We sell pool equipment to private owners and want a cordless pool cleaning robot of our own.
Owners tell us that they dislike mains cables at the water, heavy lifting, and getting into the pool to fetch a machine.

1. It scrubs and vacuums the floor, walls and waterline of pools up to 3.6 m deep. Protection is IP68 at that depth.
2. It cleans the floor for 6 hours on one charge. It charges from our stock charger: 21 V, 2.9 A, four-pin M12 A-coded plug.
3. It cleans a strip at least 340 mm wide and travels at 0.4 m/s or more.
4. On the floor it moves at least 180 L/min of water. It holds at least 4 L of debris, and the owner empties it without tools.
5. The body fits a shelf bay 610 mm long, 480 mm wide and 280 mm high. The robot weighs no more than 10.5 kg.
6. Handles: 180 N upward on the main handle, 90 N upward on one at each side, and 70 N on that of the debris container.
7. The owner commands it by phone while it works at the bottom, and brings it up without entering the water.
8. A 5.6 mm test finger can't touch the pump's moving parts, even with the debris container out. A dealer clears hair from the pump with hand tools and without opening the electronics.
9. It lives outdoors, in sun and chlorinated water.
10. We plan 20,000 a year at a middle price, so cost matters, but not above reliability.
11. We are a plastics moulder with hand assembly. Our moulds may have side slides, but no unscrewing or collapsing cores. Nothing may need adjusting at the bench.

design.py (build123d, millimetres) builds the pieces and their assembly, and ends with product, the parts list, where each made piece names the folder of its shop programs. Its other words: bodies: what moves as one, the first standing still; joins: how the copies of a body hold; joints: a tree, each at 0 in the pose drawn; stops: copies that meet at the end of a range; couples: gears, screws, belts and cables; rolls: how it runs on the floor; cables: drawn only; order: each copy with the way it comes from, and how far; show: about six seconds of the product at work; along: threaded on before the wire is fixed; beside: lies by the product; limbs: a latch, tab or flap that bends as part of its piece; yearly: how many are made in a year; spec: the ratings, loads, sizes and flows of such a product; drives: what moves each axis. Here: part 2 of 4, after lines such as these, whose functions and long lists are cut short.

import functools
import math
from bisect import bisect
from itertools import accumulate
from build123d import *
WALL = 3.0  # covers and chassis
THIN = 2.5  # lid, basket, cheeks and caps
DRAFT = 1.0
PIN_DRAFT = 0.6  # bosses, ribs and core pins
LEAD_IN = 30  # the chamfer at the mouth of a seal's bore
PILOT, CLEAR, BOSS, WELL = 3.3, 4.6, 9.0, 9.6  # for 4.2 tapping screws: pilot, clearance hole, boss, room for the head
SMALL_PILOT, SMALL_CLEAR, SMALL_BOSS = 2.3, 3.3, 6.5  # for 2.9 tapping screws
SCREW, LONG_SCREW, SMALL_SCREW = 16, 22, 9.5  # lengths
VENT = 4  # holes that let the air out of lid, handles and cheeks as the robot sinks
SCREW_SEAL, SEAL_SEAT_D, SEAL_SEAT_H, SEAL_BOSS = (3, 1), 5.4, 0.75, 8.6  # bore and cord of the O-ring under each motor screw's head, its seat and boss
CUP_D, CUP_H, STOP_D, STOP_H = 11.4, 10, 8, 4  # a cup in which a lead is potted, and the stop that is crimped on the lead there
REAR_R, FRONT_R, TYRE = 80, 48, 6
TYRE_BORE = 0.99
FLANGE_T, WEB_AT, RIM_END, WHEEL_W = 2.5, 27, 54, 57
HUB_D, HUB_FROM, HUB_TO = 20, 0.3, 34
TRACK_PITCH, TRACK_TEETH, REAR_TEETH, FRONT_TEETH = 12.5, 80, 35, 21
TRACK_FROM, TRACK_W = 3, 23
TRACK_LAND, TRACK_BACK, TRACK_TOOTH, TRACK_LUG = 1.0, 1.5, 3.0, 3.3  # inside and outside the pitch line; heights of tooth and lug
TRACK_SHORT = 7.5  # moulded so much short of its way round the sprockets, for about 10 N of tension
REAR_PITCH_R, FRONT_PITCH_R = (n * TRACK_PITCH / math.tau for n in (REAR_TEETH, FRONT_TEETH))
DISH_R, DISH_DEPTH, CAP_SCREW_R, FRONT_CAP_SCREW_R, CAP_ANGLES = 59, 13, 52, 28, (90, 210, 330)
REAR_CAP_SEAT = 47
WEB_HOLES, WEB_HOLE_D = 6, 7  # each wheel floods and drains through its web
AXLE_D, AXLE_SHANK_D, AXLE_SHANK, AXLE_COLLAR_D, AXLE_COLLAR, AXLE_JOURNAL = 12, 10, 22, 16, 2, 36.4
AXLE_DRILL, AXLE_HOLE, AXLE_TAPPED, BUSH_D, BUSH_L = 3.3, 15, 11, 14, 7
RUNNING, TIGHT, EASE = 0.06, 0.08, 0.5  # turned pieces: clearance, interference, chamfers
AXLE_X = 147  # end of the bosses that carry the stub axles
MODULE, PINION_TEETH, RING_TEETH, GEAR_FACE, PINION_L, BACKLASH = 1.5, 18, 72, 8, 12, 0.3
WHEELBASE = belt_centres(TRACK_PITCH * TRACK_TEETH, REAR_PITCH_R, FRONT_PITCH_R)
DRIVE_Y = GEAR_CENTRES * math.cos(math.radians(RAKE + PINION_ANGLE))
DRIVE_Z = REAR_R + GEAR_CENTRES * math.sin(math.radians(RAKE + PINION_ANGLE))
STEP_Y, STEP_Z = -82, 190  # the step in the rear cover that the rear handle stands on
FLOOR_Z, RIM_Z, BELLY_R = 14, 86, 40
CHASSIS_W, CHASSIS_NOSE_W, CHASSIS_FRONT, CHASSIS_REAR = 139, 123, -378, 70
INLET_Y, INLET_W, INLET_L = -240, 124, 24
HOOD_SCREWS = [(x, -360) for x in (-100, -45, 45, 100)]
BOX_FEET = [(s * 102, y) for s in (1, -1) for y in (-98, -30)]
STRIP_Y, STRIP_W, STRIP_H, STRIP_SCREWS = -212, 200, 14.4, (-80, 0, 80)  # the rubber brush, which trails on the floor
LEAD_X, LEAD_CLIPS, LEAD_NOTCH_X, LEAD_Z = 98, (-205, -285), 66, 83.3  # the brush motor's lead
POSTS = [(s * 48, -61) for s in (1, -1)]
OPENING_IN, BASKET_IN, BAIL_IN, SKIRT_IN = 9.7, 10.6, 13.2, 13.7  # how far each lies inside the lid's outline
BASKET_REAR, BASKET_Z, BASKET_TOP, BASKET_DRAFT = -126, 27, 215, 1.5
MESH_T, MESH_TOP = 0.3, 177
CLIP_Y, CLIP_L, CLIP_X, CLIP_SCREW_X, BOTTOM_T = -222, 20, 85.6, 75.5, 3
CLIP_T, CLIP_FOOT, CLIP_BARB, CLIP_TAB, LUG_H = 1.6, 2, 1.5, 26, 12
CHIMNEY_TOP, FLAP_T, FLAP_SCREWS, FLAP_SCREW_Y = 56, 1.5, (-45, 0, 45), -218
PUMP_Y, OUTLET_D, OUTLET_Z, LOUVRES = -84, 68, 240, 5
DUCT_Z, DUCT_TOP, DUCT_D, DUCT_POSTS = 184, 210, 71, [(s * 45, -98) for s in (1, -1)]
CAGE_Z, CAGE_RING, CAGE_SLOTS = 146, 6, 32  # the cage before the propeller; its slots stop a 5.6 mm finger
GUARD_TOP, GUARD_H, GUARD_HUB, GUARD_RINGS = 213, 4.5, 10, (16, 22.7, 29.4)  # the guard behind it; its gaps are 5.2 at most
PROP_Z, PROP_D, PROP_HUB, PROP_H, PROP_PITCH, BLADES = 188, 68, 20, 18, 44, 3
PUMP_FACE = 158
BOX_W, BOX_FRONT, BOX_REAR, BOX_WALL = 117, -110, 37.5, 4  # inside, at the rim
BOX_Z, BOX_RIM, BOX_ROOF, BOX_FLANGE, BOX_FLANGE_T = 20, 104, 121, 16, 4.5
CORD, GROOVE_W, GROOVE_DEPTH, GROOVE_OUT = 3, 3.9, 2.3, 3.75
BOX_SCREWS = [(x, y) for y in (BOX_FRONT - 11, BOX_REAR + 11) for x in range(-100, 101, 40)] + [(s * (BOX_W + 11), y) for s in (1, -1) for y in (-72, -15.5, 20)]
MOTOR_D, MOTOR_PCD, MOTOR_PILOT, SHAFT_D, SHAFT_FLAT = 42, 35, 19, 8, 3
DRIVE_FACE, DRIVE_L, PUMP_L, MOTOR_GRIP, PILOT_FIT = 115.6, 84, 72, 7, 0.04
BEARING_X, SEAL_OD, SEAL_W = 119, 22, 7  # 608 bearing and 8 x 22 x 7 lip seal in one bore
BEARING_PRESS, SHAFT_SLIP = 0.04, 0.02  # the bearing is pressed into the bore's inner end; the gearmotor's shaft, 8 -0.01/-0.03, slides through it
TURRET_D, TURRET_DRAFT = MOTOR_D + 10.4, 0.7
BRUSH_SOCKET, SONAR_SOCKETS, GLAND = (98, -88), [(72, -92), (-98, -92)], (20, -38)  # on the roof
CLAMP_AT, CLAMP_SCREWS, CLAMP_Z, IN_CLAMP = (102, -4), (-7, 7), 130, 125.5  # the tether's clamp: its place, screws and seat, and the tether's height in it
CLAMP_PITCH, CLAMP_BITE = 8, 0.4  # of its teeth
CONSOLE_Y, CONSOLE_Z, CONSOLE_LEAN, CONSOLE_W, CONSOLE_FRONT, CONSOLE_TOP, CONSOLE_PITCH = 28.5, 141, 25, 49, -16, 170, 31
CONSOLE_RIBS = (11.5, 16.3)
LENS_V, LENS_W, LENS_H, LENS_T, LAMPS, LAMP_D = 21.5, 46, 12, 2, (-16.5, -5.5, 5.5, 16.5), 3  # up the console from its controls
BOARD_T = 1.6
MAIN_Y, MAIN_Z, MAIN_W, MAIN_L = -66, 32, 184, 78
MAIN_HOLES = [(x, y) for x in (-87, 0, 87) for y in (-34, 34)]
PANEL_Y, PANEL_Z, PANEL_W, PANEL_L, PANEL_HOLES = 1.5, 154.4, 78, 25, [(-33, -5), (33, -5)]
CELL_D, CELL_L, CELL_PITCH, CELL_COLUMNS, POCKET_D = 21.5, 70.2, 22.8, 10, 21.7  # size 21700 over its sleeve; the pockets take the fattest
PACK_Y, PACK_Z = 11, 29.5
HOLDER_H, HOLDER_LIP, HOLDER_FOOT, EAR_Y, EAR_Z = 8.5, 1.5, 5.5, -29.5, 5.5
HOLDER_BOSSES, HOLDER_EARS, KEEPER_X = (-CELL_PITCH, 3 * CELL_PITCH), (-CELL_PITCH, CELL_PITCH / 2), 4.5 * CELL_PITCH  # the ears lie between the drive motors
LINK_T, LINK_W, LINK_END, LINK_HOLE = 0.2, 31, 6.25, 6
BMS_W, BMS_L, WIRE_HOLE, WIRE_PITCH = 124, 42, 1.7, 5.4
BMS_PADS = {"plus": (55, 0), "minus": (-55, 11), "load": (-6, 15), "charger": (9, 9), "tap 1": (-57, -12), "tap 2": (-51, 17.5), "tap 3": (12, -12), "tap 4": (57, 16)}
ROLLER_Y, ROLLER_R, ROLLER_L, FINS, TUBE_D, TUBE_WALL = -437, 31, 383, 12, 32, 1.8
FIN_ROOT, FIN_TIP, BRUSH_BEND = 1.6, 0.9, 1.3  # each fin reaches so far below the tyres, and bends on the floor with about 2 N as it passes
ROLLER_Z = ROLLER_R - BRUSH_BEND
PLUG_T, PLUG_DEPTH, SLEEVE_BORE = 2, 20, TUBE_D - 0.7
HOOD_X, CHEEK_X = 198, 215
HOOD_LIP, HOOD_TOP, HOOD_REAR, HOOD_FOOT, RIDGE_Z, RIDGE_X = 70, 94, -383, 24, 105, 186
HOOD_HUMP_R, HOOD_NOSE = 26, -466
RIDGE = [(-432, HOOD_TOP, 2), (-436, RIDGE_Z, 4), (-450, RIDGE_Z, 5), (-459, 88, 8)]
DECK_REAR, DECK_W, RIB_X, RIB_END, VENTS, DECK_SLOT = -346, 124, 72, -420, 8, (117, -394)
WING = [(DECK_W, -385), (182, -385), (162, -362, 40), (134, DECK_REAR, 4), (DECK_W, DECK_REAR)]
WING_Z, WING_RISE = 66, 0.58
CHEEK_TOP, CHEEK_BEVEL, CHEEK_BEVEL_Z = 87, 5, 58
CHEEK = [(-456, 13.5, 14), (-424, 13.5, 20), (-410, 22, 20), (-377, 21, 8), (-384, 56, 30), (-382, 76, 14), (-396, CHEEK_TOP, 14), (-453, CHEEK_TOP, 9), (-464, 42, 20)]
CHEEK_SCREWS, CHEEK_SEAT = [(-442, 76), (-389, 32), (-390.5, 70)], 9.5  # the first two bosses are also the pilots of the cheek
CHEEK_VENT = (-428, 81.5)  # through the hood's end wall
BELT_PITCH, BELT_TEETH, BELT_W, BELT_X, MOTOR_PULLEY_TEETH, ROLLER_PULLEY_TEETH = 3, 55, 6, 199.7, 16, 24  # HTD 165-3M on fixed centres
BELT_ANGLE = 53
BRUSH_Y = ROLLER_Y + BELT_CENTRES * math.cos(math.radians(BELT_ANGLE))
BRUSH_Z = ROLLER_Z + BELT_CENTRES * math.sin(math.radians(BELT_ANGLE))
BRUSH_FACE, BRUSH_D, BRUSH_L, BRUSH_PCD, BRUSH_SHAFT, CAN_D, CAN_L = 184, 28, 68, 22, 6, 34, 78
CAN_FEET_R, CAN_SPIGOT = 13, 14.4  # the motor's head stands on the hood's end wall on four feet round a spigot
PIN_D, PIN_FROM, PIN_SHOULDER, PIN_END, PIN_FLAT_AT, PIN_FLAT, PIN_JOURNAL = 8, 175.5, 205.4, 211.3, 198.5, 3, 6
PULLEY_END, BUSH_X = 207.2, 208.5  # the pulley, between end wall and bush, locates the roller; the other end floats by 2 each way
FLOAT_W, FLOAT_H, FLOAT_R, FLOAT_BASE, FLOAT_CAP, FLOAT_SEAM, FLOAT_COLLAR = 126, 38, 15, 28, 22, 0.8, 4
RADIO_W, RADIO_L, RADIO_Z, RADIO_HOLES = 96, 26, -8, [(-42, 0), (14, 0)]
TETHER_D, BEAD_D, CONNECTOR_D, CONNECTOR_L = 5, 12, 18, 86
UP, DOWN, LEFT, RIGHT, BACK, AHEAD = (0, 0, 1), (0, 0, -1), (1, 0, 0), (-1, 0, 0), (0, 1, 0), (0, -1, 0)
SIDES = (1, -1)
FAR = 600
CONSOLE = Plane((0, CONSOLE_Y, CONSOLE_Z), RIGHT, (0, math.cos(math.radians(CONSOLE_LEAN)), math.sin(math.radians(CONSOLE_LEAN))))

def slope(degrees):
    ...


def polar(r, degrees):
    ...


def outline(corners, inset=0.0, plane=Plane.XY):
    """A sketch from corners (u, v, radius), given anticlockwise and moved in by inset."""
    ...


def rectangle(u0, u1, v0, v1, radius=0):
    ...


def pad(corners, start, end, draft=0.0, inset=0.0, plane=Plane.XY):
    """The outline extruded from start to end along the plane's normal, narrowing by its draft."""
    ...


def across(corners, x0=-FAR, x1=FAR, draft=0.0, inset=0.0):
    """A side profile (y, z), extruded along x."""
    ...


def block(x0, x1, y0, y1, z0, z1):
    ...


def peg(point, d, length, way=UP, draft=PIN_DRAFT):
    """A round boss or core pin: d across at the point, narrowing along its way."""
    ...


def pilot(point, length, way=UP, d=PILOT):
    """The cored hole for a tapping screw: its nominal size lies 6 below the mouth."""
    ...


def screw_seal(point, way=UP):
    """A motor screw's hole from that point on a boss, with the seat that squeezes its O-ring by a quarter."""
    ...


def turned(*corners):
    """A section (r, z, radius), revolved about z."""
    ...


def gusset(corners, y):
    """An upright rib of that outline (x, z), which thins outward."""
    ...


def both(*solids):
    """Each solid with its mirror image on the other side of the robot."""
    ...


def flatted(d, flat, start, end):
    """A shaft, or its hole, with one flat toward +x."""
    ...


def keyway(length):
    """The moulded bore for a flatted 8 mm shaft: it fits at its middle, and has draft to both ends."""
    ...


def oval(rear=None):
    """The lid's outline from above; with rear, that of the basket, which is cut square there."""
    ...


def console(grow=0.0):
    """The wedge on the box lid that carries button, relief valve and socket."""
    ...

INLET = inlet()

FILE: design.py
def make_basket_bottom():
    plan, inset = oval(BASKET_REAR + BASKET_IN), BASKET_IN + (BASKET_TOP - BASKET_Z) * slope(BASKET_DRAFT)
    foot, rim = BASKET_Z - BOTTOM_T, inset + THIN + MESH_T + 0.2
    with BuildPart() as bottom:
        add(pad(plan, foot, BASKET_Z, DRAFT, inset))
        add(both(pad(rectangle(80, CLIP_X, CLIP_Y - CLIP_L / 2 - 2, CLIP_Y + CLIP_L / 2 + 2), foot, BASKET_Z)))
        add(pad(plan, BASKET_Z, BASKET_Z + 7, 2, rim) - pad(plan, BASKET_Z, BASKET_Z + 8, -2, rim + 2.4))
        add(pad(INLET, foot, CHIMNEY_TOP, DRAFT, -2 * THIN - 0.6))
        add([peg((x, FLAP_SCREW_Y, foot + 1), SMALL_BOSS + 0.1, CHIMNEY_TOP - foot - 1) for x in FLAP_SCREWS])
        add([pad(rectangle(x - 2.2, x + 2.2, FLAP_SCREW_Y - 6, FLAP_SCREW_Y), foot + 1, CHIMNEY_TOP, DRAFT) for x in FLAP_SCREWS])  # webs that tie the bosses to the chimney
        add(both(peg((CLIP_SCREW_X, CLIP_Y, foot + 1), SMALL_BOSS + 0.6, 9)))
        add(pad(INLET, foot - 1, CHIMNEY_TOP + 1, DRAFT, -THIN - 0.6), mode=Mode.SUBTRACT)
        add([pilot((x, FLAP_SCREW_Y, CHIMNEY_TOP), 22, DOWN, SMALL_PILOT) for x in FLAP_SCREWS], mode=Mode.SUBTRACT)
        add(both(pilot((CLIP_SCREW_X, CLIP_Y, foot), 8.4, d=SMALL_PILOT)), mode=Mode.SUBTRACT)
        add(block(CLIP_X - 5, FAR, CLIP_Y - 3, CLIP_Y + 3, BASKET_Z - 0.6, BASKET_Z + 1), mode=Mode.SUBTRACT)  # room for the basket's sprue mark
    return bottom.part


def make_basket_clip():
    """A C that is screwed under the bottom and hooks over the basket's lug."""
    inner, outer, foot, hook, knee = 0.1, 0.1 + CLIP_T, -BOTTOM_T - CLIP_FOOT, LUG_H + 0.05, LUG_H + 5
    screw_x, flare = CLIP_SCREW_X - CLIP_X, 1.4
    section = [(screw_x - 4.4, foot), (outer, foot, 2), (outer, knee), (outer + flare, CLIP_TAB), (inner + flare, CLIP_TAB), (inner, knee),
               (-CLIP_BARB, hook + 0.8), (-CLIP_BARB, hook), (inner, hook), (inner, -BOTTOM_T), (screw_x - 4.4, -BOTTOM_T)]
    with BuildPart() as clip:
        add([pad(section, 0, s * CLIP_L / 2, PIN_DRAFT) for s in SIDES])
        add(peg((screw_x, foot - 1, 0), SMALL_CLEAR, CLIP_FOOT + 2, BACK, 0), mode=Mode.SUBTRACT)
    return clip.part


FLAP = rectangle(-INLET_W / 2 - 6, INLET_W / 2 + 6, INLET_Y - INLET_L / 2 - 6 - FLAP_SCREW_Y, 5, 6)


def make_inlet_flap():
    with BuildPart() as flap:
        extrude(outline(FLAP), FLAP_T)
        with Locations(*[(x, 0) for x in FLAP_SCREWS]):
            Hole(SMALL_CLEAR / 2)
    return flap.part


def make_rubber_brush():
    """A slit blade that sweeps the floor behind the inlet."""
    with BuildPart() as brush:
        add(across([(-0.5, -STRIP_H), (0.5, -STRIP_H), (0.9, -2.5), (11, -2.5), (11, 0), (-0.9, 0)], -STRIP_W / 2, STRIP_W / 2))
        with Locations((0, 0, -FLOOR_Z)), GridLocations(10, 0, STRIP_W // 10 - 1, 1):
            Box(2.5, 8, 20, mode=Mode.SUBTRACT)
        with Locations(*[(x, 6) for x in STRIP_SCREWS]):
            Hole(SMALL_CLEAR / 2)
    return brush.part


# ---------------------------------------------------------------- brush head

def hood_body(wall=0.0):
    """The hood as a solid: a hump over the motor, and a ridge with sloping ends above the roller."""
    taper = 2 * wall / WALL - 1  # the back wall thins toward its foot
    front, foot, top = [(HOOD_NOSE - 2, HOOD_LIP - 5), (HOOD_NOSE - 2, 0)], (HOOD_REAR + 0.7 * taper, 0), HOOD_REAR - 0.28 * taper
    end = [(HOOD_X - 0.2, -20), (HOOD_X - 1.25, CHEEK_TOP + 1 - wall / 2), (RIDGE_X - 1, RIDGE_Z + 2 - wall / 2)]
    ends = end + [(-x, z) for x, z in end[::-1]]
    middle = pad(rectangle(-DECK_W, DECK_W, -410, 0), 5, RIM_Z + WALL - wall, PIN_DRAFT, wall - 0.8) & across([(-420, 0), foot, (top, HOOD_TOP), (-420, HOOD_TOP)], inset=wall)
    return (across([(top, HOOD_TOP, HOOD_HUMP_R), *RIDGE, *front, foot], inset=wall) & pad(ends, 300, 500, inset=wall * 0.55, plane=Plane.XZ)) + middle


def under_hood(lift=0.0):
    return across([(-FAR, -50), (FAR, -50), (FAR, HOOD_FOOT), (HOOD_REAR - 8, HOOD_FOOT), (HOOD_REAR - 14, HOOD_LIP), (-FAR, HOOD_LIP)], inset=-lift)


def beyond_hood(inset=0.0):
    """All that lies beyond the inner face of the hood's left end wall."""
    return pad([(HOOD_X - 2.1 + inset, 0), (FAR, 0), (FAR, 130), (HOOD_X - 3.4 + inset, 130)], 300, 520, plane=Plane.XZ)


def wing(top=0.0, bottom=-WALL):
    z = lambda y, h: WING_Z + h + (y - WING[0][1]) * WING_RISE
    return across([(-400, z(-400, bottom)), (-300, z(-300, bottom)), (-300, z(-300, top)), (-400, z(-400, top))])


CAN_FEET = [polar(CAN_FEET_R, BELT_ANGLE + 90 * k) for k in range(4)]
CAN_SCREWS = CAN_FEET[1:]  # the belt presses the first foot on the wall
BRUSH_HOLES = [polar(s * BRUSH_PCD / 2, BELT_ANGLE - 45) for s in SIDES]


def make_brush_hood():
    deck = RIM_Z + WALL
    with BuildPart() as hood:
        add(hood_body())
        add(pad(rectangle(0.2 - DECK_W, DECK_W - 0.2, HOOD_REAR - 2, DECK_REAR), RIM_Z, deck))
        add(both(pad(WING, 40, 110) & wing()))
        add([peg((x, y, deck - 1), BOSS, SCREW - 1) for x, y in HOOD_SCREWS])
        rib = across([(-440, 90), (RIB_END, 90), (RIB_END - 1, HOOD_TOP + 6, 3), (-434, RIDGE_Z - 0.5), (-440, RIDGE_Z - 0.5)])
        add(both(pad(rectangle(RIB_X - 1.8, RIB_X + 1.8, -438, RIB_END + 1), HOOD_TOP - 1, RIDGE_Z, DRAFT) & rib))
        add([hood_body(WALL), under_hood()], mode=Mode.SUBTRACT)
        add(both(across(CHEEK, HOOD_X - 4, HOOD_X) & beyond_hood()))
        add(both(*(peg((HOOD_X - 1, y, z), SMALL_BOSS + 0.3, CHEEK_SEAT + 1, LEFT) for y, z in CHEEK_SCREWS)))
        add(both(*(pilot((HOOD_X + CHEEK_SEAT, y, z), 9, RIGHT, SMALL_PILOT) for y, z in CHEEK_SCREWS)), mode=Mode.SUBTRACT)
        add(both(across([(ROLLER_Y - 5.5, 0), (ROLLER_Y + 5.5, 0), (ROLLER_Y + 5, ROLLER_Z + 5, 4.8), (ROLLER_Y - 5, ROLLER_Z + 5, 4.8)], 190, 200)), mode=Mode.SUBTRACT)
        add([peg((HOOD_X + 1, BRUSH_Y, BRUSH_Z), CAN_SPIGOT + 0.25, 6, RIGHT, 0), *both(peg((HOOD_X + 1, *CHEEK_VENT), VENT, 6, RIGHT, 0))], mode=Mode.SUBTRACT)
        add([peg((HOOD_X + 1, BRUSH_Y + u, BRUSH_Z + v), SMALL_CLEAR + 0.1, 5, RIGHT) for u, v in CAN_SCREWS], mode=Mode.SUBTRACT)
        add([pilot((x, y, RIM_Z), SCREW - 1.5) for x, y in HOOD_SCREWS], mode=Mode.SUBTRACT)
        add(pad(rectangle(LEAD_NOTCH_X - 3.4, LEAD_NOTCH_X + 3.4, HOOD_REAR - 6, HOOD_REAR + 4), HOOD_FOOT - 1, RIM_Z, PIN_DRAFT), mode=Mode.SUBTRACT)  # the motor's lead is laid in from below
        add(both(pad(rectangle(DECK_SLOT[0] - 2.5, DECK_SLOT[0] + 2.5, DECK_SLOT[1] - 5, DECK_SLOT[1] + 5, 2), HOOD_TOP + 1, RIM_Z - 3)), mode=Mode.SUBTRACT)
        with Locations((0, -443, RIDGE_Z)), GridLocations(48, 0, VENTS, 1):
            Hole(1.5, 6)
    return hood.part


def cheek_body(wall=0.0):
    """The left cheek as a solid, bevelled toward its top; z runs outward from the hood's end wall, x and y are the robot's y and z."""
    depth = CHEEK_X - HOOD_X - wall
    with BuildPart() as body:
        add(pad(CHEEK, -bool(wall), depth + 1, 2, wall))
        add(across([(0, -2), (CHEEK_TOP + 1, -2), (CHEEK_TOP + 1, depth - CHEEK_BEVEL), (CHEEK_BEVEL_Z, depth, 30), (0, depth)]), mode=Mode.INTERSECT)
        fillet([e for e in body.edges() if e.bounding_box().min.Z > 5 and len(body.faces().filter_by(lambda face: e in face.edges() and face.normal_at().Z > 0.9)) == 1], 4 - wall)
    return body.part


def cheek():
    seat, socket = BUSH_X - HOOD_X, 2.5
    bosses = [peg((u, v, CHEEK_SEAT - socket * (k < 2)), 9.5, 11, UP, -DRAFT) for k, (u, v) in enumerate(CHEEK_SCREWS)]
    with BuildPart() as part:
        add(cheek_body())
        add(cheek_body(THIN) - bosses - peg((ROLLER_Y, ROLLER_Z, seat), 13, 8, UP, -DRAFT), mode=Mode.SUBTRACT)
        add(peg((ROLLER_Y, ROLLER_Z, seat), 8, 4.8, draft=0), mode=Mode.SUBTRACT)
        for u, v in CHEEK_SCREWS:
            add([peg((u, v, CHEEK_SEAT + 2), 6.1, 8, UP, -PIN_DRAFT), peg((u, v, CHEEK_SEAT + 2.5), SMALL_CLEAR, 4, DOWN), peg((u, v, CHEEK_SEAT), SMALL_BOSS + 0.2, socket, DOWN, -2)], mode=Mode.SUBTRACT)
    return part.part


def make_left_cheek():
    end = BELT_X + BELT_W + 1.7 - HOOD_X
    with BuildPart() as part:
        add(cheek())
        add((peg((BRUSH_Y, BRUSH_Z, end), 11, 8, UP, -DRAFT) - peg((BRUSH_Y, BRUSH_Z, end), 7.6, 9, UP, DRAFT)) & cheek_body(1))  # keeps the motor's pulley on its shaft
    return part.part


def make_right_cheek():
    with BuildPart() as part:
        add(mirror(cheek(), Plane.YZ, mode=Mode.PRIVATE))
    return part.part


def make_roller_tube():
    with BuildPart() as tube:
        with BuildSketch():
            Circle(TUBE_D / 2)
            Circle(TUBE_D / 2 - TUBE_WALL, mode=Mode.SUBTRACT)
        extrude(amount=ROLLER_L / 2, both=True)
    return tube.part


def sleeve_section():
    root, step = TUBE_D / 2 + 2, 360 / FINS
    side = [(root, FIN_ROOT / 2 + 0.8), (root + 1, FIN_ROOT / 2), (ROLLER_R, FIN_TIP / 2)]
    fin = [(r, math.degrees(w / r)) for r, w in [(r, -w) for r, w in side] + side[::-1]] + [(root, step / 2)]
    return [polar(r, k * step + a) for k in range(FINS) for r, a in fin]


def make_roller_sleeve():
    with BuildPart() as sleeve:
        with BuildSketch():
            Polygon(*sleeve_section(), align=None)
            Circle(SLEEVE_BORE / 2, mode=Mode.SUBTRACT)
        extrude(amount=ROLLER_L / 2, both=True)
    return sleeve.part


def make_roller_plug():
    """Moulded round its pin and glued into the tube's end."""
    r, depth = TUBE_D / 2 - TUBE_WALL - 0.05, PLUG_DEPTH
    with BuildPart() as plug:
        add(turned((0, -depth), (6.6, -depth), (6.9, 0), (r - 2.4, 0), (r - 2.1, -14), (r - 0.8, -14), (r - 0.15, -13), (r, 0), (r + 3.8, 0), (r + 3.7, PLUG_T), (0, PLUG_T)))
        add(peg((0, 0, PLUG_T), PIN_D, ROLLER_L / 2 + PLUG_T - PIN_FROM, DOWN, 0), mode=Mode.SUBTRACT)
        with PolarLocations(9.3, 6):
            Hole(2)
    return plug.part


def make_roller_pin():
    """Knurled where the plug is moulded round it."""
    r, journal, shoulder, end = PIN_D / 2, (PIN_JOURNAL - RUNNING) / 2, PIN_SHOULDER - PIN_FROM, PIN_END - PIN_FROM
    with BuildPart() as pin:
        add(turned((0, 0), (r, 0), (r, shoulder - EASE), (r - EASE, shoulder), (journal, shoulder), (journal, end - EASE), (journal - EASE, end), (0, end)))
        add(block(PIN_FLAT, 9, -9, 9, PIN_FLAT_AT - PIN_FROM, end), mode=Mode.SUBTRACT)
    return pin.part


def pulley_outline(teeth):
    """HTD 3M grooves."""
    r, half = teeth * BELT_PITCH / math.tau - 0.38, ((1.2, 0), (0.95, 0.6), (0.7, 1.05), (0.36, 1.28))
    groove = [(-u, d) for u, d in half] + list(half[::-1])
    return [polar(r - d, k * 360 / teeth + math.degrees(u / r)) for k in range(teeth) for u, d in groove]


def make_roller_pulley():
    face = BELT_X + BELT_W + 0.3 - PIN_FLAT_AT
    with BuildPart() as pulley:
        extrude(outline(pulley_outline(ROLLER_PULLEY_TEETH)), face)
        add(peg((0, 0, face), 25.4, PULLEY_END - PIN_FLAT_AT - face, draft=0))
        add(turned((6.2, -1), (8, -1), (7.9, face - 1.5), (6.3, face - 1.5)), mode=Mode.SUBTRACT)
        add(flatted(PIN_D - TIGHT, PIN_FLAT, -1, 10), mode=Mode.SUBTRACT)
    return pulley.part


def make_motor_pulley():
    with BuildPart() as pulley:
        add(peg((0, 0, 0), 18, 1, draft=0))
        extrude(outline(pulley_outline(MOTOR_PULLEY_TEETH)), BELT_W + 2)
        add(flatted(BRUSH_SHAFT - TIGHT, BRUSH_SHAFT / 2 - 0.5, -1, 10), mode=Mode.SUBTRACT)
    return pulley.part


def make_brush_motor_can():
    """z = 0 is the welded rim."""
    r, taper, cup, mouth = CAN_D / 2, CAN_L * slope(PIN_DRAFT), CUP_D / 2, -CAN_L - CUP_H
    with BuildPart() as can:
        add(turned((2.55, -CAN_L), (cup, -CAN_L), (cup + 0.2, mouth), (cup + 1.8, mouth), (cup + 2, -CAN_L), (r - taper, -CAN_L, 3),
                   (r, 0), (r - 1, 0), (r - 1.1, 1.2), (r - 2, 1.2), (r - 2 - taper, 2 - CAN_L, 1), (2.6, 2 - CAN_L)))
    return can.part


def make_brush_motor_head():
    """Carries the motor and its shaft seal and closes the can. Its spigot in the hood's end wall sets the belt's centres.."""
    r, t, spigot, tip = CAN_D / 2, 3, CAN_SPIGOT / 2, HOOD_X - 0.5 - BRUSH_FACE
    with BuildPart() as head:
        add([peg((u, v, 1), SMALL_BOSS + 0.4, tip, draft=DRAFT) for u, v in CAN_FEET])
        add(BRUSH.inverse() * beyond_hood(), mode=Mode.SUBTRACT)
        add([peg((u, v, 1), SEAL_BOSS, MOTOR_GRIP - 1) for u, v in BRUSH_HOLES])
        add(turned((4, 0), (r, 0), (r - 0.1, MOTOR_GRIP - 0.5), (r - 2, MOTOR_GRIP - 0.5), (r - 2.1, t), (7.9, t), (7.8, MOTOR_GRIP), (spigot + 0.09, MOTOR_GRIP),
                   (spigot, tip - 0.6), (spigot - 0.2, tip), (6.13, tip), (5.98, t), (4, t)))
        add([pilot((u, v, tip - 2), 8, DOWN, SMALL_PILOT) for u, v in CAN_SCREWS] + [peg((*CAN_FEET[0], tip), 3.6, tip - t, DOWN)], mode=Mode.SUBTRACT)
        add(turned((r - 2.3, 0), (r - 0.95, 0), (r - 1.05, 1.4), (r - 2.2, 1.4)), mode=Mode.SUBTRACT)  # groove for the can's tongue
        add([hole for u, v in BRUSH_HOLES for hole in screw_seal((u, v, MOTOR_GRIP))], mode=Mode.SUBTRACT)
    return head.part

# ---------------------------------------------------------------- wheels, tracks and gears

def sprocket(teeth, start, end):
    """The toothed drum for a track, with a groove toward +x; it narrows from start to end."""
    r, groove = teeth * TRACK_PITCH / math.tau - TRACK_LAND, ((-3.4, 0), (-2.1, TRACK_TOOTH + 0.3), (2.1, TRACK_TOOTH + 0.3), (3.4, 0))
    return pad([polar(r - d, k * 360 / teeth + math.degrees(u / r)) for k in range(teeth) for u, d in groove], start, end, PIN_DRAFT)


def drum_r(teeth):
    """Inside radius of a sprocket's drum."""
    return teeth * TRACK_PITCH / math.tau - TRACK_LAND - TRACK_TOOTH - 2.8


def flange_screws(teeth):
    """A boss behind every seventh tooth of a sprocket takes a screw, and keys the flange."""
    return [polar(drum_r(teeth) + 1.7, (k + 0.5) * 360 / teeth) for k in range(0, teeth, 7)]


def flange_keys(teeth):
    """The notches for those bosses in a flange's rim."""
    notch = pad(rectangle(drum_r(teeth) - 3, drum_r(teeth) + 1, -3, 3), FLANGE_T, GEAR_FACE + 1, -DRAFT)
    return [Rot(0, 0, math.degrees(math.atan2(y, x))) * notch for x, y in flange_screws(teeth)]


def wheel(teeth, radius, ribs):
    """Sprocket, web, rim and hub, with low ribs on the outer side."""
    rim, web, r, seat = radius - TYRE, WEB_AT + WALL, (BUSH_D - TIGHT) / 2, BUSH_L - 0.9
    bore = ((r + 0.3, HUB_TO), (r + 0.055, HUB_TO - EASE), (r, HUB_TO - seat), (r - 0.7, HUB_TO - seat), (r - 0.3, HUB_FROM + seat), (r, HUB_FROM + seat), (r + 0.055, HUB_FROM + EASE), (r + 0.3, HUB_FROM))
    with BuildPart() as part:
        add(sprocket(teeth, WEB_AT, FLANGE_T))
        add(peg((0, 0, FLANGE_T), 2 * drum_r(teeth), WEB_AT - FLANGE_T), mode=Mode.SUBTRACT)
        add([peg((x, y, FLANGE_T), SMALL_BOSS, WEB_AT - FLANGE_T, UP, -PIN_DRAFT) for x, y in flange_screws(teeth)])
        add(turned(*bore, (HUB_D / 2 - 0.3, HUB_FROM), (HUB_D / 2, WEB_AT), (rim, WEB_AT), (rim - 0.3, RIM_END), (rim - 2.7, RIM_END), (rim - 3, web), (HUB_D / 2, web), (HUB_D / 2 - 0.1, HUB_TO)))
        with PolarLocations(0, ribs, 30):
            add(pad(rectangle(HUB_D / 2 - 1, rim - 2, -1.1, 1.1), web - 1, HUB_TO - 0.5, DRAFT))
        with Locations((0, 0, web)), PolarLocations(drum_r(teeth) - WEB_HOLE_D / 2 - 0.5, WEB_HOLES):
            Hole(WEB_HOLE_D / 2, WALL)
        add([pilot((x, y, FLANGE_T), WEB_AT - FLANGE_T, d=SMALL_PILOT) for x, y in flange_screws(teeth)], mode=Mode.SUBTRACT)
    return part.part


def make_rear_wheel():
    with BuildPart() as part:
        add(wheel(REAR_TEETH, REAR_R, 6))
        with PolarLocations(CAP_SCREW_R, len(CAP_ANGLES), CAP_ANGLES[0]):
            add(peg((0, 0, WEB_AT + 1), SMALL_BOSS + 0.5, REAR_CAP_SEAT - WEB_AT - 1))
            add(pilot((0, 0, REAR_CAP_SEAT), 16, DOWN, SMALL_PILOT), mode=Mode.SUBTRACT)
    return part.part


def dish(lower=0.0):
    """The ball that hollows the rear wheel's cap."""
    r = (DISH_R ** 2 + DISH_DEPTH ** 2) / (2 * DISH_DEPTH)
    foot, reach = WHEEL_W - DISH_DEPTH - lower, DISH_R + 6
    edge = Vector(reach, 0, foot + r + lower - math.sqrt((r + lower) ** 2 - reach ** 2))
    section = Wire([Edge.make_tangent_arc((0, 0, foot), LEFT, edge), Edge.make_line(edge, (0, 0, edge.Z)), Edge.make_line((0, 0, edge.Z), (0, 0, foot))])
    return Solid.revolve(Face(section), 360, Axis.Z)


def make_rear_wheel_cap():
    rim = REAR_R - TYRE
    with BuildPart() as cap:
        add(turned((0, RIM_END), (rim - 5.2, RIM_END), (rim - 5, RIM_END - 3), (rim - 3.1, RIM_END - 3), (rim - 2.9, RIM_END), (rim + 2.5, RIM_END), (rim + 2.3, WHEEL_W, 2), (0, WHEEL_W)))
        add(dish(THIN) & block(-FAR, FAR, -FAR, FAR, 0, RIM_END + 1))
        with PolarLocations(CAP_SCREW_R, len(CAP_ANGLES), CAP_ANGLES[0]):
            add(peg((0, 0, RIM_END), 11, RIM_END - REAR_CAP_SEAT, DOWN, 2))
        add(dish() - [peg((*polar(DISH_R - 1, a), WHEEL_W + 3), 11, 12, DOWN, -5) for a in (30, 150, 270)], mode=Mode.SUBTRACT)
        with Locations((0, 0, WHEEL_W)):
            Hole(4.5)
            with PolarLocations(CAP_SCREW_R, len(CAP_ANGLES), CAP_ANGLES[0]):
                add(peg((0, 0, 0), 6.6, WHEEL_W - REAR_CAP_SEAT - THIN, DOWN), mode=Mode.SUBTRACT)
                Hole(SMALL_CLEAR / 2)
    return cap.part


def make_front_wheel():
    with BuildPart() as part:
        add(wheel(FRONT_TEETH, FRONT_R, 3))
        with PolarLocations(FRONT_CAP_SCREW_R, len(CAP_ANGLES), CAP_ANGLES[0]):
            Hole(SMALL_CLEAR / 2)
    return part.part


def make_front_wheel_cap():
    """A ring, a shallow recess and a deep well for the axle's screw."""
    rim, top, well = FRONT_R - TYRE, WHEEL_W - 0.5, HUB_TO + 6
    face = [(rim + 2, RIM_END), (rim + 1.8, top, 1.5), (35, top, 2), (32, top - 5, 2), (20, top - 5, 2), (18.5, top - 2.5, 1), (15.5, top - 2.5, 1.5), (14, well + THIN, 2), (8.4, well + THIN)]
    back = [(8.3, well), (16.2, well, 3), (17.6, top - 7.5), (33.5, top - 7.5, 3), (36.5, RIM_END)]
    with BuildPart() as cap:
        add(turned(*face, *back))
        with PolarLocations(FRONT_CAP_SCREW_R, len(CAP_ANGLES), CAP_ANGLES[0]):
            add(peg((0, 0, top - 7), SMALL_BOSS + 0.3, top - 7 - WEB_AT - WALL, DOWN))
            add(pilot((0, 0, WEB_AT + WALL), 17, d=SMALL_PILOT), mode=Mode.SUBTRACT)
    return cap.part


def make_front_flange():
    inner = drum_r(FRONT_TEETH)
    with BuildPart() as flange:
        add(turned((inner - 2.2, 0), (FRONT_PITCH_R + 2.7, 0), (FRONT_PITCH_R + 2.6, FLANGE_T - 0.8), (FRONT_PITCH_R + 0.5, FLANGE_T), (inner - 0.15, FLANGE_T), (inner - 0.3, FLANGE_T + 3), (inner - 2.1, FLANGE_T + 3)))
        add(flange_keys(FRONT_TEETH), mode=Mode.SUBTRACT)
        with Locations(*flange_screws(FRONT_TEETH)):
            Hole(SMALL_CLEAR / 2)
    return flange.part


def tyre(radius, ribs):
    """A ring with fine ribs across its tread."""
    bore = (radius - TYRE) * TYRE_BORE
    with BuildPart() as part:
        add(turned((bore, WEB_AT), (radius - 1, WEB_AT), (radius - 1.3, RIM_END, 1.5), (bore - 0.3, RIM_END)))
        with PolarLocations(radius - 1, ribs):
            add(pad([(-1, -1.3), (1, -0.7), (1, 0.7), (-1, 1.3)], WEB_AT, RIM_END - 2))
    return part.part


def make_rear_tyre():
    return tyre(REAR_R, 100)


def make_front_tyre():
    return tyre(FRONT_R, 60)


def on_belt(s, h, big, small, centres):
    """The point s along a belt and h outside its pitch line. The large pulley is at the origin, the small one toward -x, and s starts at +x."""
    lean = math.asin((big - small) / centres)
    wrap, run = big * (math.pi / 2 + lean), centres * math.cos(lean)
    half = wrap + run + small * (math.pi / 2 - lean)
    s = (s + half) % (2 * half) - half
    side, s = math.copysign(1, s), abs(s)
    turn = min(s, wrap) / big + max(s - wrap - run, 0) / small
    slid = min(max(s - wrap, 0) / run, 1)
    r = big + (small - big) * slid + h
    return r * math.cos(turn) - centres * slid, side * r * math.sin(turn)


def make_track():
    """Drawn as it is moulded, a little inside its way round the sprockets: it is stretched on."""
    at = lambda s, h: on_belt(s, h - TRACK_SHORT / math.tau, REAR_PITCH_R, FRONT_PITCH_R, WHEELBASE)
    tooth = ((-2.8, 0), (-1.6, TRACK_TOOTH), (1.6, TRACK_TOOTH), (2.8, 0), (TRACK_PITCH / 2, 0))
    lug = ((-4.5, 0), (-2.5, TRACK_LUG), (2.5, TRACK_LUG), (4.5, 0), (TRACK_PITCH * 0.8, 0), (TRACK_PITCH * 1.2, 0))
    with BuildPart() as track:
        with BuildSketch(Plane.XY.offset(TRACK_FROM)):
            Polygon(*[at(2 * k * TRACK_PITCH + u, TRACK_BACK + h) for k in range(TRACK_TEETH // 2) for u, h in lug], align=None)
            Polygon(*[at(k * TRACK_PITCH + u, -TRACK_LAND - h) for k in range(TRACK_TEETH) for u, h in tooth], align=None, mode=Mode.SUBTRACT)
        extrude(amount=TRACK_W)
    return track.part


def involute(teeth, root, tip, backlash):
    """A spur gear's outline at 20 degrees, with a tooth toward +x."""
    pitch = MODULE * teeth / 2
    base, inv = pitch * math.cos(math.radians(20)), lambda a: math.tan(a) - a
    half = lambda r: math.degrees((math.pi * MODULE / 2 - backlash) / (2 * pitch) + inv(math.radians(20)) - inv(math.acos(min(base / r, 1))))
    radii, edges = (max(root, base), (max(root, base) + tip) / 2, tip), []
    for k in range(teeth):
        mid, step = k * 360 / teeth, 360 / teeth
        rise, fall = [polar(r, mid - half(r)) for r in radii], [polar(r, mid + half(r)) for r in radii[::-1]]
        gap = [fall[-1], polar(root, mid + half(root) + 0.8), polar(root, mid + step - half(root) - 0.8)] if root < base else [fall[-1]]
        gap.append(polar(radii[0], mid + step - half(radii[0])))
        edges += [Edge.make_three_point_arc(*rise), Edge.make_line(rise[-1], fall[0]), Edge.make_three_point_arc(*fall), *(Edge.make_line(a, b) for a, b in zip(gap, gap[1:]))]
    return Face(Wire(edges))


def make_ring_gear():
    """Internal gear and the track's inner flange in one."""
    pitch, rim = MODULE * RING_TEETH / 2, drum_r(REAR_TEETH) - 0.15
    with BuildPart() as ring:
        add(turned((pitch - 3, 0), (REAR_PITCH_R + 2.7, 0), (REAR_PITCH_R + 2.6, FLANGE_T - 0.8), (REAR_PITCH_R + 0.5, FLANGE_T), (rim, FLANGE_T), (rim - 0.2, GEAR_FACE), (pitch - 3, GEAR_FACE)))
        add(turned((pitch + 4, THIN), (rim - 1.7, THIN), (rim - 1.6, GEAR_FACE + 1), (pitch + 3.9, GEAR_FACE + 1)), mode=Mode.SUBTRACT)
        extrude(involute(RING_TEETH, pitch - 0.8 * MODULE, pitch + 1.25 * MODULE, -BACKLASH / 2), GEAR_FACE, mode=Mode.SUBTRACT)
        add(flange_keys(REAR_TEETH), mode=Mode.SUBTRACT)
        with Locations(*flange_screws(REAR_TEETH)):
            Hole(SMALL_CLEAR / 2)
    return ring.part


def make_pinion():
    pitch = MODULE * PINION_TEETH / 2
    with BuildPart() as pinion:
        extrude(involute(PINION_TEETH, pitch - 1.25 * MODULE, pitch + MODULE, BACKLASH / 2), GEAR_FACE)
        add(peg((0, 0, GEAR_FACE), 13.6, PINION_L - GEAR_FACE))
        add(turned((6.9, 2.5), (8.6, 2.5), (8.7, GEAR_FACE + 1), (6.8, GEAR_FACE + 1)), mode=Mode.SUBTRACT)
        add(keyway(PINION_L), mode=Mode.SUBTRACT)
    return pinion.part


def make_stub_axle():
    """z = 0 is the collar's seat. The knurled shank is pressed into its boss."""
    shank, r, end, drill = (AXLE_SHANK_D + TIGHT) / 2, (AXLE_D - RUNNING) / 2, AXLE_COLLAR + AXLE_JOURNAL, AXLE_DRILL / 2
    with BuildPart() as axle:
        add(turned((0, -AXLE_SHANK), (shank - EASE, -AXLE_SHANK), (shank, EASE - AXLE_SHANK), (shank, 0), (AXLE_COLLAR_D / 2, 0), (AXLE_COLLAR_D / 2, AXLE_COLLAR), (r, AXLE_COLLAR), (r, end - EASE), (r - EASE, end), (0, end)))
        add(turned((0, end - AXLE_HOLE), (drill, end - AXLE_HOLE + 1), (drill, end - AXLE_TAPPED), (2, end - AXLE_TAPPED), (2, end), (0, end)), mode=Mode.SUBTRACT)
    return axle.part


# ---------------------------------------------------------------- sealed box, pump and battery (all but the console)

BOX = rectangle(-BOX_W, BOX_W, BOX_FRONT, BOX_REAR, 12)
LENS = rectangle(-LENS_W / 2, LENS_W / 2, -LENS_H / 2, LENS_H / 2, 4)
CONSOLE_HOLES = [(-CONSOLE_PITCH, 0, 16.25), (0, 0, 12.25), (CONSOLE_PITCH, 0, 16.25), *((u, LENS_V, LAMP_D + 0.3) for u in LAMPS)]  # button, valve, socket and lamps
ROOF_HOLES = [(*BRUSH_SOCKET, 16.3), *((*at, 10.3) for at in SONAR_SOCKETS), (*GLAND, 12.3)]
ROOF_POSTS = [(x, y, STEP_Z - WALL) for x, y in POSTS] + [(x, y, DUCT_TOP - WALL) for x, y in DUCT_POSTS]
MOTOR_HOLES = [polar(MOTOR_PCD / 2, 45 + 90 * k) for k in range(4)]
CAGE_SEAT = TURRET_D / 2 - (CAGE_Z - BOX_RIM - 2) * slope(TURRET_DRAFT) + 0.15  # radius of the cage's ring on the turret


def box_body(wall=0.0):
    with BuildPart() as body:
        add(pad(BOX, BOX_RIM + bool(wall), BOX_Z + wall, DRAFT, wall - BOX_WALL))
        fillet(body.edges().group_by(Axis.Z)[0], 6 - wall)
    return body.part


def make_motor_box():
    floor, wall_x, flange = BOX_Z + BOX_WALL, BOX_W + 1, BOX_RIM - BOX_FLANGE_T
    with BuildPart() as box:
        add(box_body())
        add(pad(BOX, flange, BOX_RIM, DRAFT, -BOX_FLANGE))
        for x, y in BOX_SCREWS:  # each boss is tied to the wall
            inward = (0, -math.copysign(8, y)) if abs(x) < BOX_W else (-math.copysign(8, x), 0)
            xs, ys = sorted((x, x + inward[0])), sorted((y, y + inward[1]))
            add([peg((x, y, flange + 1), BOSS - 0.6, SCREW - 5, DOWN, DRAFT), pad(rectangle(xs[0] - 1.3, xs[1] + 1.3, ys[0] - 1.3, ys[1] + 1.3), flange + 1, BOX_RIM - SCREW + 3, DRAFT)])
        add(both(peg((wall_x, DRIVE_Y, DRIVE_Z), SEAL_OD + 5.6, BEARING_X + 2 * SEAL_W + 1.3 - wall_x, LEFT),
                 *(peg((wall_x, DRIVE_Y + u, DRIVE_Z + v), SEAL_BOSS, DRIVE_FACE + MOTOR_GRIP - wall_x, LEFT) for u, v in MOTOR_HOLES),
                 peg((wall_x, 0, REAR_R), 18, AXLE_X - wall_x, LEFT),
                 gusset([(wall_x, REAR_R - 32), (CHASSIS_W - 6.5, REAR_R - 7), (CHASSIS_W - 6.5, flange + 1), (wall_x, flange + 1)], 0)))
        add(box_body(BOX_WALL), mode=Mode.SUBTRACT)
        for u, v in MOTOR_HOLES[:2]:  # seats of the gearmotors: square where the motor bears, with draft below it
            rib = pad(rectangle(DRIVE_FACE - 3, wall_x + 1, DRIVE_Y + u - 3.6, DRIVE_Y + u + 3.6), floor - 1, DRIVE_Z + v + 3, DRAFT)
            add(both(rib & pad([(DRIVE_FACE - 0.4, floor - 1), (wall_x, floor - 1), (wall_x, BOX_RIM), (DRIVE_FACE, BOX_RIM), (DRIVE_FACE, DRIVE_Z - MOTOR_D / 2)], -FAR, FAR, plane=Plane.XZ)))
        add([peg((x, y, floor - 1), BOSS + 0.6, SCREW - 2.5) for x, y in BOX_FEET])
        add([peg((x, MAIN_Y + y, floor - 1), SMALL_BOSS + 0.3, MAIN_Z - floor + 1) for x, y in MAIN_HOLES])
        add([peg((x, PACK_Y + EAR_Y, floor - 1), SMALL_BOSS + 0.3, PACK_Z + EAR_Z - floor + 1) for x in HOLDER_EARS])
        add([pad(rectangle(x - 1.3, x + 1.3, BOX_FRONT + 0.5, PACK_Y - 26), floor - 1, floor + 4, DRAFT) for x in (-56, -20, 20, 56)])  # floor ribs against the water's pressure
        add(both(pad(rectangle(KEEPER_X - 1.3, KEEPER_X + 1.3, PACK_Y - CELL_PITCH - 1, BOX_REAR - 0.5), floor - 1, PACK_Z - HOLDER_LIP, DRAFT)))  # the battery's ends rest on these
        add(pad(BOX, BOX_RIM + 1, BOX_RIM - GROOVE_DEPTH, 2, -GROOVE_OUT - GROOVE_W / 2 - 0.1) - pad(BOX, BOX_RIM + 2, BOX_RIM - 4, -2, GROOVE_W / 2 - GROOVE_OUT + 0.1), mode=Mode.SUBTRACT)
        add(both(peg((BEARING_X, DRIVE_Y, DRIVE_Z), SEAL_OD - BEARING_PRESS, SEAL_W, LEFT, 0)), mode=Mode.SUBTRACT)
        add(both(peg((BEARING_X + SEAL_W, DRIVE_Y, DRIVE_Z), SEAL_OD, 2 * SEAL_W, LEFT, 0), peg((BEARING_X + 2 * SEAL_W + 0.7, DRIVE_Y, DRIVE_Z), SEAL_OD, 1, LEFT, -LEAD_IN)), mode=Mode.SUBTRACT)
        add(both(peg((DRIVE_FACE - 1, DRIVE_Y, DRIVE_Z), MOTOR_PILOT + PILOT_FIT, 10, LEFT, 0),
                 *(hole for u, v in MOTOR_HOLES for hole in screw_seal((DRIVE_FACE + MOTOR_GRIP, DRIVE_Y + u, DRIVE_Z + v), LEFT)),
                 peg((AXLE_X, 0, REAR_R), AXLE_SHANK_D, AXLE_SHANK + 3, RIGHT, 0)), mode=Mode.SUBTRACT)
        add([pilot((x, y, BOX_RIM), SCREW - 3, DOWN) for x, y in BOX_SCREWS] + [pilot((x, y, BOX_Z), SCREW - 2) for x, y in BOX_FEET], mode=Mode.SUBTRACT)
        add([pilot((x, MAIN_Y + y, MAIN_Z), 8.6, DOWN, SMALL_PILOT) for x, y in MAIN_HOLES] + [pilot((x, PACK_Y + EAR_Y, PACK_Z + EAR_Z), 10, DOWN, SMALL_PILOT) for x in HOLDER_EARS], mode=Mode.SUBTRACT)
    return box.part


def box_lid_body(wall=0.0):
    """Roof, console, pump turret and the posts for duct and handle, as a solid."""
    with BuildPart() as body:
        add(pad(BOX, BOX_RIM + 1 - bool(wall) * 5, BOX_ROOF - wall, DRAFT, wall - 1.3))
        fillet(body.edges().group_by(Axis.Z)[-1], 4.5 - wall)
        add(console(-wall) if wall else console())
        add(peg((0, PUMP_Y, BOX_RIM + 2 - bool(wall) * 6), TURRET_D - 2 * wall, PUMP_FACE + BOX_WALL - BOX_RIM - 2 + bool(wall) * 6 - wall, draft=TURRET_DRAFT))
        add([peg((x, y, BOX_ROOF - 5), 17 - 1.5 * wall, top - 17 - BOX_ROOF + 5 - wall * 0.75, draft=1.8) for x, y, top in ROOF_POSTS])
    return body.part


def make_box_lid():
    flange, top, (clamp_x, clamp_y) = BOX_RIM + BOX_WALL, PUMP_FACE + BOX_WALL, CLAMP_AT
    with BuildPart() as lid:
        add(box_lid_body())
        add([pad(BOX, BOX_RIM, flange, DRAFT, -BOX_FLANGE), pad(BOX, BOX_RIM + 1, BOX_RIM - 2, 5, 0.3)])
        add([peg((0, PUMP_Y, top - 1), SEAL_OD + 5.6, SEAL_W + 1.3), *(peg((u, PUMP_Y + v, top - 1), SEAL_BOSS, MOTOR_GRIP - BOX_WALL + 1) for u, v in MOTOR_HOLES)])
        add([peg((x, y, z - 18), BOSS + 0.4, 18) for x, y, z in ROOF_POSTS])
        add([peg((clamp_x + u, clamp_y, BOX_ROOF - 1), SMALL_BOSS + 0.4, CLAMP_Z - BOX_ROOF + 1) for u in CLAMP_SCREWS])
        add([pad(rectangle(clamp_x - 4, clamp_x + 4, y - 1.2, y + 1.2), BOX_ROOF - 1, IN_CLAMP - TETHER_D / 2 + CLAMP_BITE, 10)
             for y in (clamp_y - CLAMP_PITCH / 2, clamp_y + CLAMP_PITCH / 2)])  # teeth under the tether
        add(both(*(pad(rectangle(x - 1.3, x + 1.3, 18, CONSOLE_Y + 5), CONSOLE_Z - 12, CONSOLE_Z + 12, DRAFT) & console(5) for x in CONSOLE_RIBS)))  # guards between the controls
        add(box_lid_body(BOX_WALL), mode=Mode.SUBTRACT)
        add([peg((x, PANEL_Y + y, CONSOLE_TOP - 1), SMALL_BOSS + 0.3, CONSOLE_TOP - 1 - PANEL_Z - BOARD_T, DOWN) for x, y in PANEL_HOLES])
        pack_top, pack_front = PACK_Z + CELL_L + HOLDER_LIP + 0.2, PACK_Y - CELL_PITCH - 1
        keeper = [(pack_front - 4, pack_top - 5), (pack_front - 0.6, pack_top - 5), (pack_front, pack_top), (BOX_REAR - 1.5, pack_top), (BOX_REAR - 1.2, BOX_ROOF - 2), (pack_front - 5, BOX_ROOF - 2)]
        add(both(across(keeper) & pad(rectangle(KEEPER_X - 1.4, KEEPER_X + 1.4, -60, 60), BOX_ROOF, 90, PIN_DRAFT)))  # ribs that hold the battery down and back
        add([pilot((x, PANEL_Y + y, PANEL_Z + BOARD_T), 10, d=SMALL_PILOT) for x, y in PANEL_HOLES] + [pilot(at, 17.2, DOWN) for at in ROOF_POSTS], mode=Mode.SUBTRACT)
        add([pilot((clamp_x + u, clamp_y, CLAMP_Z), 7.6, DOWN, SMALL_PILOT) for u in CLAMP_SCREWS], mode=Mode.SUBTRACT)
        add([peg((0, PUMP_Y, top), SEAL_OD, 10, draft=0), peg((0, PUMP_Y, top + SEAL_W - 0.3), SEAL_OD, 1, UP, -LEAD_IN)], mode=Mode.SUBTRACT)
        add([peg((0, PUMP_Y, PUMP_FACE), MOTOR_PILOT + 0.1, 2.2, draft=0), peg((0, PUMP_Y, PUMP_FACE), 12, 10, draft=0)], mode=Mode.SUBTRACT)
        add([hole for u, v in MOTOR_HOLES for hole in screw_seal((u, PUMP_Y + v, PUMP_FACE + MOTOR_GRIP))] + [peg((x, y, BOX_RIM - 1), CLEAR, 7) for x, y in BOX_SCREWS], mode=Mode.SUBTRACT)
        add([peg((x, y, BOX_ROOF - BOX_WALL - 1), d, 7) for x, y, d in ROOF_HOLES], mode=Mode.SUBTRACT)
        add([peg(CONSOLE.from_local_coords((u, v, 1)), d, BOX_WALL + 2, -CONSOLE.z_dir, 0) for u, v, d in CONSOLE_HOLES], mode=Mode.SUBTRACT)
    return lid.part


def make_tether_clamp():
    """Its three teeth press the tether on the two of the box lid, and a crimped stop bears on the first, so that no pull reaches the gland.."""
    reach = CLAMP_Z - IN_CLAMP - TETHER_D / 2 + CLAMP_BITE
    with BuildPart() as clamp:
        add(pad(rectangle(-11, 11, -CLAMP_PITCH - 2, CLAMP_PITCH + 2, 4), 0, WALL, DRAFT))
        with GridLocations(0, CLAMP_PITCH, 1, 3):
            add(pad(rectangle(-3.3, 3.3, -1.2, 1.2), 0, -reach, 12))
        with Locations(*[(u, 0) for u in CLAMP_SCREWS]):
            Hole(SMALL_CLEAR / 2)
    return clamp.part


def make_indicator_lens():
    """It lies on the console, so that the water presses it home; the groove takes a bead of elastic adhesive, and a peg leads each lamp's light out."""
    with BuildPart() as lens:
        add(pad(LENS, 0, LENS_T, 10))
        add(pad(LENS, 0, 0.6, 10, 1) - pad(LENS, 0, 0.6, -10, 3.4), mode=Mode.SUBTRACT)
        add([peg((u, 0, 0), LAMP_D, BOX_WALL + 1, DOWN, DRAFT) for u in LAMPS])
    return lens.part


def make_charge_cap():
    """Stretched over the socket's flange; z = 0 is the flange's face."""
    with BuildPart() as cap:
        add(turned((0, 0), (9.7, 0), (9.7, -3.8), (11.8, -3.8), (11.6, 2.5, 1.5), (0, 2.5)))
        add(pad(rectangle(-1.5, 1.5, -8, 8, 1), 2, 7, 3))
    return cap.part


def duct_ears(start, end):
    """Two ears that reach from the duct's wall to its posts."""
    x, y = DUCT_POSTS[0][0], DUCT_POSTS[0][1] - PUMP_Y
    r, reach = DUCT_D / 2 - 1, math.hypot(x, y)
    return both(Rot(0, 0, math.degrees(math.atan2(y, x))) * pad([(r, -6.6), (reach + 7, -6.6, 6), (reach + 7, 6.6, 6), (r, 6.6)], start, end, DRAFT))


def make_pump_duct():
    """z = 0 is its upper rim. A slotted cone guards the inlet and ends in a ring that centres it on the pump's turret.."""
    r, mouth, foot = DUCT_D / 2, DUCT_Z - DUCT_TOP, CAGE_Z - DUCT_TOP
    seat, neck = CAGE_SEAT, foot + CAGE_RING
    posts = [(x, y - PUMP_Y) for x, y in DUCT_POSTS]
    with BuildPart() as duct:
        add(duct_ears(0, -WALL))
        add([peg((x, y, -WALL), BOSS + 3.6, 2.5, DOWN, DRAFT) - peg((x, y, -WALL), BOSS + 0.5, 3, DOWN, -5) for x, y in posts])  # collars over the posts
        add(peg((0, 0, 0), DUCT_D + 2, 9, DOWN), mode=Mode.SUBTRACT)
        add(turned((seat + 0.5, foot), (seat + 2.2, foot), (seat + 2.3, neck), (r + 1.8, mouth), (r + 2.3, 0), (r, 0), (r - 0.5, mouth), (seat - 0.07, neck), (seat, foot + 0.8)))
        inner, outer = ((radius, radius * slope(180 / CAGE_SLOTS) - 0.7) for radius in (seat - 1, r + 3))
        with PolarLocations(0, CAGE_SLOTS):
            add(pad([(inner[0], -inner[1]), (outer[0], -outer[1]), outer, inner], neck, mouth, PIN_DRAFT), mode=Mode.SUBTRACT)
        with Locations(*posts):
            Hole(CLEAR / 2)
    return duct.part


def make_pump_guard():
    """z = 0 lies on the duct, in which its spokes centre it. With its two screws out, the propeller comes off to be cleared of hair.."""
    r, top = DUCT_D / 2, GUARD_TOP - DUCT_TOP
    low, cap = top - GUARD_H, PROP_Z + PROP_H + 11.5 - DUCT_TOP
    with BuildPart() as guard:
        add(duct_ears(top, 0))
        add(peg((0, 0, top), DUCT_D + 2, top, DOWN), mode=Mode.SUBTRACT)
        add(turned((r - 0.15, 0), (r + 2.25, 0), (r + 2.3, top), (r - 0.2, top)))
        add([turned((ring - 0.68, low), (ring + 0.68, low), (ring + 0.75, top), (ring - 0.75, top)) for ring in GUARD_RINGS])
        add(turned((0, cap), (GUARD_HUB - 2, cap, 1), (GUARD_HUB - 1.8, low), (GUARD_HUB - 0.1, low), (GUARD_HUB, top), (GUARD_HUB - 0.2, cap + 1.8, 3), (0, cap + 1.8)))  # over the nut
        with PolarLocations(0, 4, 45):
            add(pad(rectangle(GUARD_HUB - 1, r - 0.05, -1, 1), top, low, DRAFT))
        with Locations(*[(x, y - PUMP_Y) for x, y in DUCT_POSTS]):
            Hole(CLEAR / 2)
    return guard.part


def blade(above, below):
    """One blade, lofted through chords of constant pitch; it reaches that far above and below them."""
    sections = []
    for r, half in ((8, 6), (16, 11.5), (25, 17), (PROP_D / 2 + 1, 21)):
        rise = min(half * PROP_PITCH / (math.tau * r), 5.6)
        chord = [(-half, PROP_H / 2 - rise), (half, PROP_H / 2 + rise)]
        sections.append(outline([(u, v - below) for u, v in chord] + [(u, v + above) for u, v in chord[::-1]], plane=Plane.YZ.offset(r)).outer_wire())
    return Solid.make_loft(sections)


def make_propeller():
    """Right-handed: it lifts the water when it turns clockwise, seen from above."""
    with BuildPart() as propeller:
        with PolarLocations(0, BLADES):
            add(blade(1.2, 1.2))
        Cylinder(PROP_D / 2, 3 * PROP_H, mode=Mode.INTERSECT)
        add([peg((0, 0, PROP_H / 2), PROP_HUB, PROP_H / 2, way, 1.5) for way in (UP, DOWN)])
        add(turned((5.9, -1), (8.1, -1), (7.8, PROP_H - 3), (6.2, PROP_H - 3)), mode=Mode.SUBTRACT)
        add(keyway(PROP_H), mode=Mode.SUBTRACT)
    return propeller.part


def make_cell_holder():
    """z = 0 is the plane of the cells' ends; the links lie in the long window."""
    ring, half = CELL_PITCH / 2 + 0.8, (CELL_COLUMNS - 1) * CELL_PITCH / 2
    with BuildPart() as holder:
        with GridLocations(CELL_PITCH, CELL_PITCH, CELL_COLUMNS, 2):
            add(peg((0, 0, HOLDER_H), 2 * ring, HOLDER_H + HOLDER_LIP, DOWN, 0.8))
        add([pad(rectangle(x - 4.5, x + 4.5, EAR_Y - 4, 3 - CELL_PITCH * 0.75, 3), HOLDER_H, EAR_Z, DRAFT) for x in HOLDER_EARS])
        add(block(-half - LINK_END - 0.6, half + LINK_END + 0.6, -LINK_W / 2 - 0.6, LINK_W / 2 + 0.6, -HOLDER_LIP, 0), mode=Mode.SUBTRACT)
        add([peg((x, 0, WALL), 8.8, WALL + HOLDER_FOOT, DOWN, 5) for x in HOLDER_BOSSES])
        with GridLocations(CELL_PITCH, CELL_PITCH, CELL_COLUMNS, 2):
            add([peg((0, 0, 0), POCKET_D, HOLDER_H + 1, UP, -PIN_DRAFT), peg((0, 0, HOLDER_H - 1), POCKET_D, 1, UP, -17)], mode=Mode.SUBTRACT)
        add([peg((x, 0, -HOLDER_FOOT), SMALL_PILOT + 0.1, 10) for x in HOLDER_BOSSES] + [peg((x, EAR_Y, 0), SMALL_CLEAR, 12, draft=0) for x in HOLDER_EARS], mode=Mode.SUBTRACT)
    return holder.part


def link_holes(columns):
    return [((k - (columns - 2) / 2) * CELL_PITCH, 0) for k in range(columns - 1)]


def link_outline(columns):
    half = (columns - 1) * CELL_PITCH / 2 + LINK_END
    return rectangle(-half, half, -LINK_W / 2, LINK_W / 2, 3)


def link(columns):
    """A plate that is spot welded to that many columns of cells."""
    with BuildPart() as plate:
        extrude(outline(link_outline(columns)), LINK_T)
        with Locations(*link_holes(columns)):
            Hole(LINK_HOLE / 2)
    return plate.part


def make_long_link():
    return link(4)


def make_short_link():
    return link(2)


def board(width, length, holes):
    with BuildPart() as part:
        with BuildSketch():
            RectangleRounded(width, length, 3)
            with Locations(*holes):
                Circle(1.6, mode=Mode.SUBTRACT)
        extrude(amount=BOARD_T)
    return part.part


BMS_X = sum(HOLDER_BOSSES) / 2
BMS_HOLES = [(x - BMS_X, 0) for x in HOLDER_BOSSES]


def make_main_board():
    return board(MAIN_W, MAIN_L, MAIN_HOLES)


def make_protection_board():
    x, y = BMS_PADS["load"]
    pairs = [(x + s * WIRE_PITCH / 2, y) for s in SIDES]
    with BuildPart() as part:
        add(board(BMS_W, BMS_L, BMS_HOLES))
        with Locations(BMS_PADS["plus"], BMS_PADS["minus"], *pairs):
            Hole(WIRE_HOLE / 2)
    return part.part


def make_panel_board():
    return board(PANEL_W, PANEL_L, PANEL_HOLES)


def make_radio_board():
    return board(RADIO_W, RADIO_L, RADIO_HOLES)


# ---------------------------------------------------------------- float and tether

FLOAT = rectangle(-FLOAT_W / 2, FLOAT_W / 2, -FLOAT_H / 2, FLOAT_H / 2, FLOAT_R)


def float_half(height, edge, wall=0.0):
    with BuildPart() as half:
        add(pad(FLOAT, -math.copysign(bool(wall), height) * 3, height - math.copysign(wall, height), 2, wall))
        fillet(half.edges().group_by(Axis.Z)[-1 if height > 0 else 0], edge - wall)
    return half.part


def cup():
    """The room in a potting cup, from its floor up."""
    return turned((0, 0), (CUP_D / 2, 0), (CUP_D / 2 + 0.2, CUP_H), (0, CUP_H))

def make_float_base():
    with BuildPart() as base:
        add(float_half(-FLOAT_BASE, 4))
        add(pad(FLOAT, -1, 2, 2, 1.25))  # tongue of the welded seam
        add(float_half(-FLOAT_BASE, 4, THIN), mode=Mode.SUBTRACT)
        add([peg((x, y, 1 - FLOAT_BASE), SMALL_BOSS + 0.4, RADIO_Z + FLOAT_BASE - 1) for x, y in RADIO_HOLES])
        add([peg((0, 0, 1 - FLOAT_BASE), CUP_D + 4, THIN + CUP_H - 1), peg((0, 0, -FLOAT_BASE), 10.4, FLOAT_COLLAR, DOWN, 8)])
        add([pilot((x, y, RADIO_Z), 17, DOWN, SMALL_PILOT) for x, y in RADIO_HOLES], mode=Mode.SUBTRACT)
        add(peg((0, 0, -FLOAT_BASE - FLOAT_COLLAR), TETHER_D + 0.1, 10, UP, -PIN_DRAFT), mode=Mode.SUBTRACT)
        add(Pos(0, 0, THIN - FLOAT_BASE) * cup(), mode=Mode.SUBTRACT)  # the tether is potted here
    return base.part


def make_float_cap():
    with BuildPart() as cap:
        add(float_half(FLOAT_CAP, 13))
        add([float_half(FLOAT_CAP, 13, THIN), pad(FLOAT, -1, 2, 2, 1.15), pad(FLOAT, -1, FLOAT_SEAM, 0, -1)], mode=Mode.SUBTRACT)
    return cap.part


def make_tether_bead():
    with BuildPart() as bead:
        Sphere(BEAD_D / 2)
        Hole(TETHER_D / 2)
    return bead.part


# ---------------------------------------------------------------- bought parts

def screw(d, length, head, height, tip):
    """z = 0 is the underside of the head; the cross recess is drawn plain."""
    with BuildPart() as part:
        add(turned((0, -length), (d / 2 - tip * 0.5, -length), (d / 2, tip - length), (d / 2, 0), (head / 2, 0), (head / 2, height * 0.45), (head * 0.3, height), (0, height)))
        with Locations((0, 0, height)), PolarLocations(0, 2, 0, 180):
            Box(head * 0.5, head * 0.12, height, mode=Mode.SUBTRACT)
    return part.part
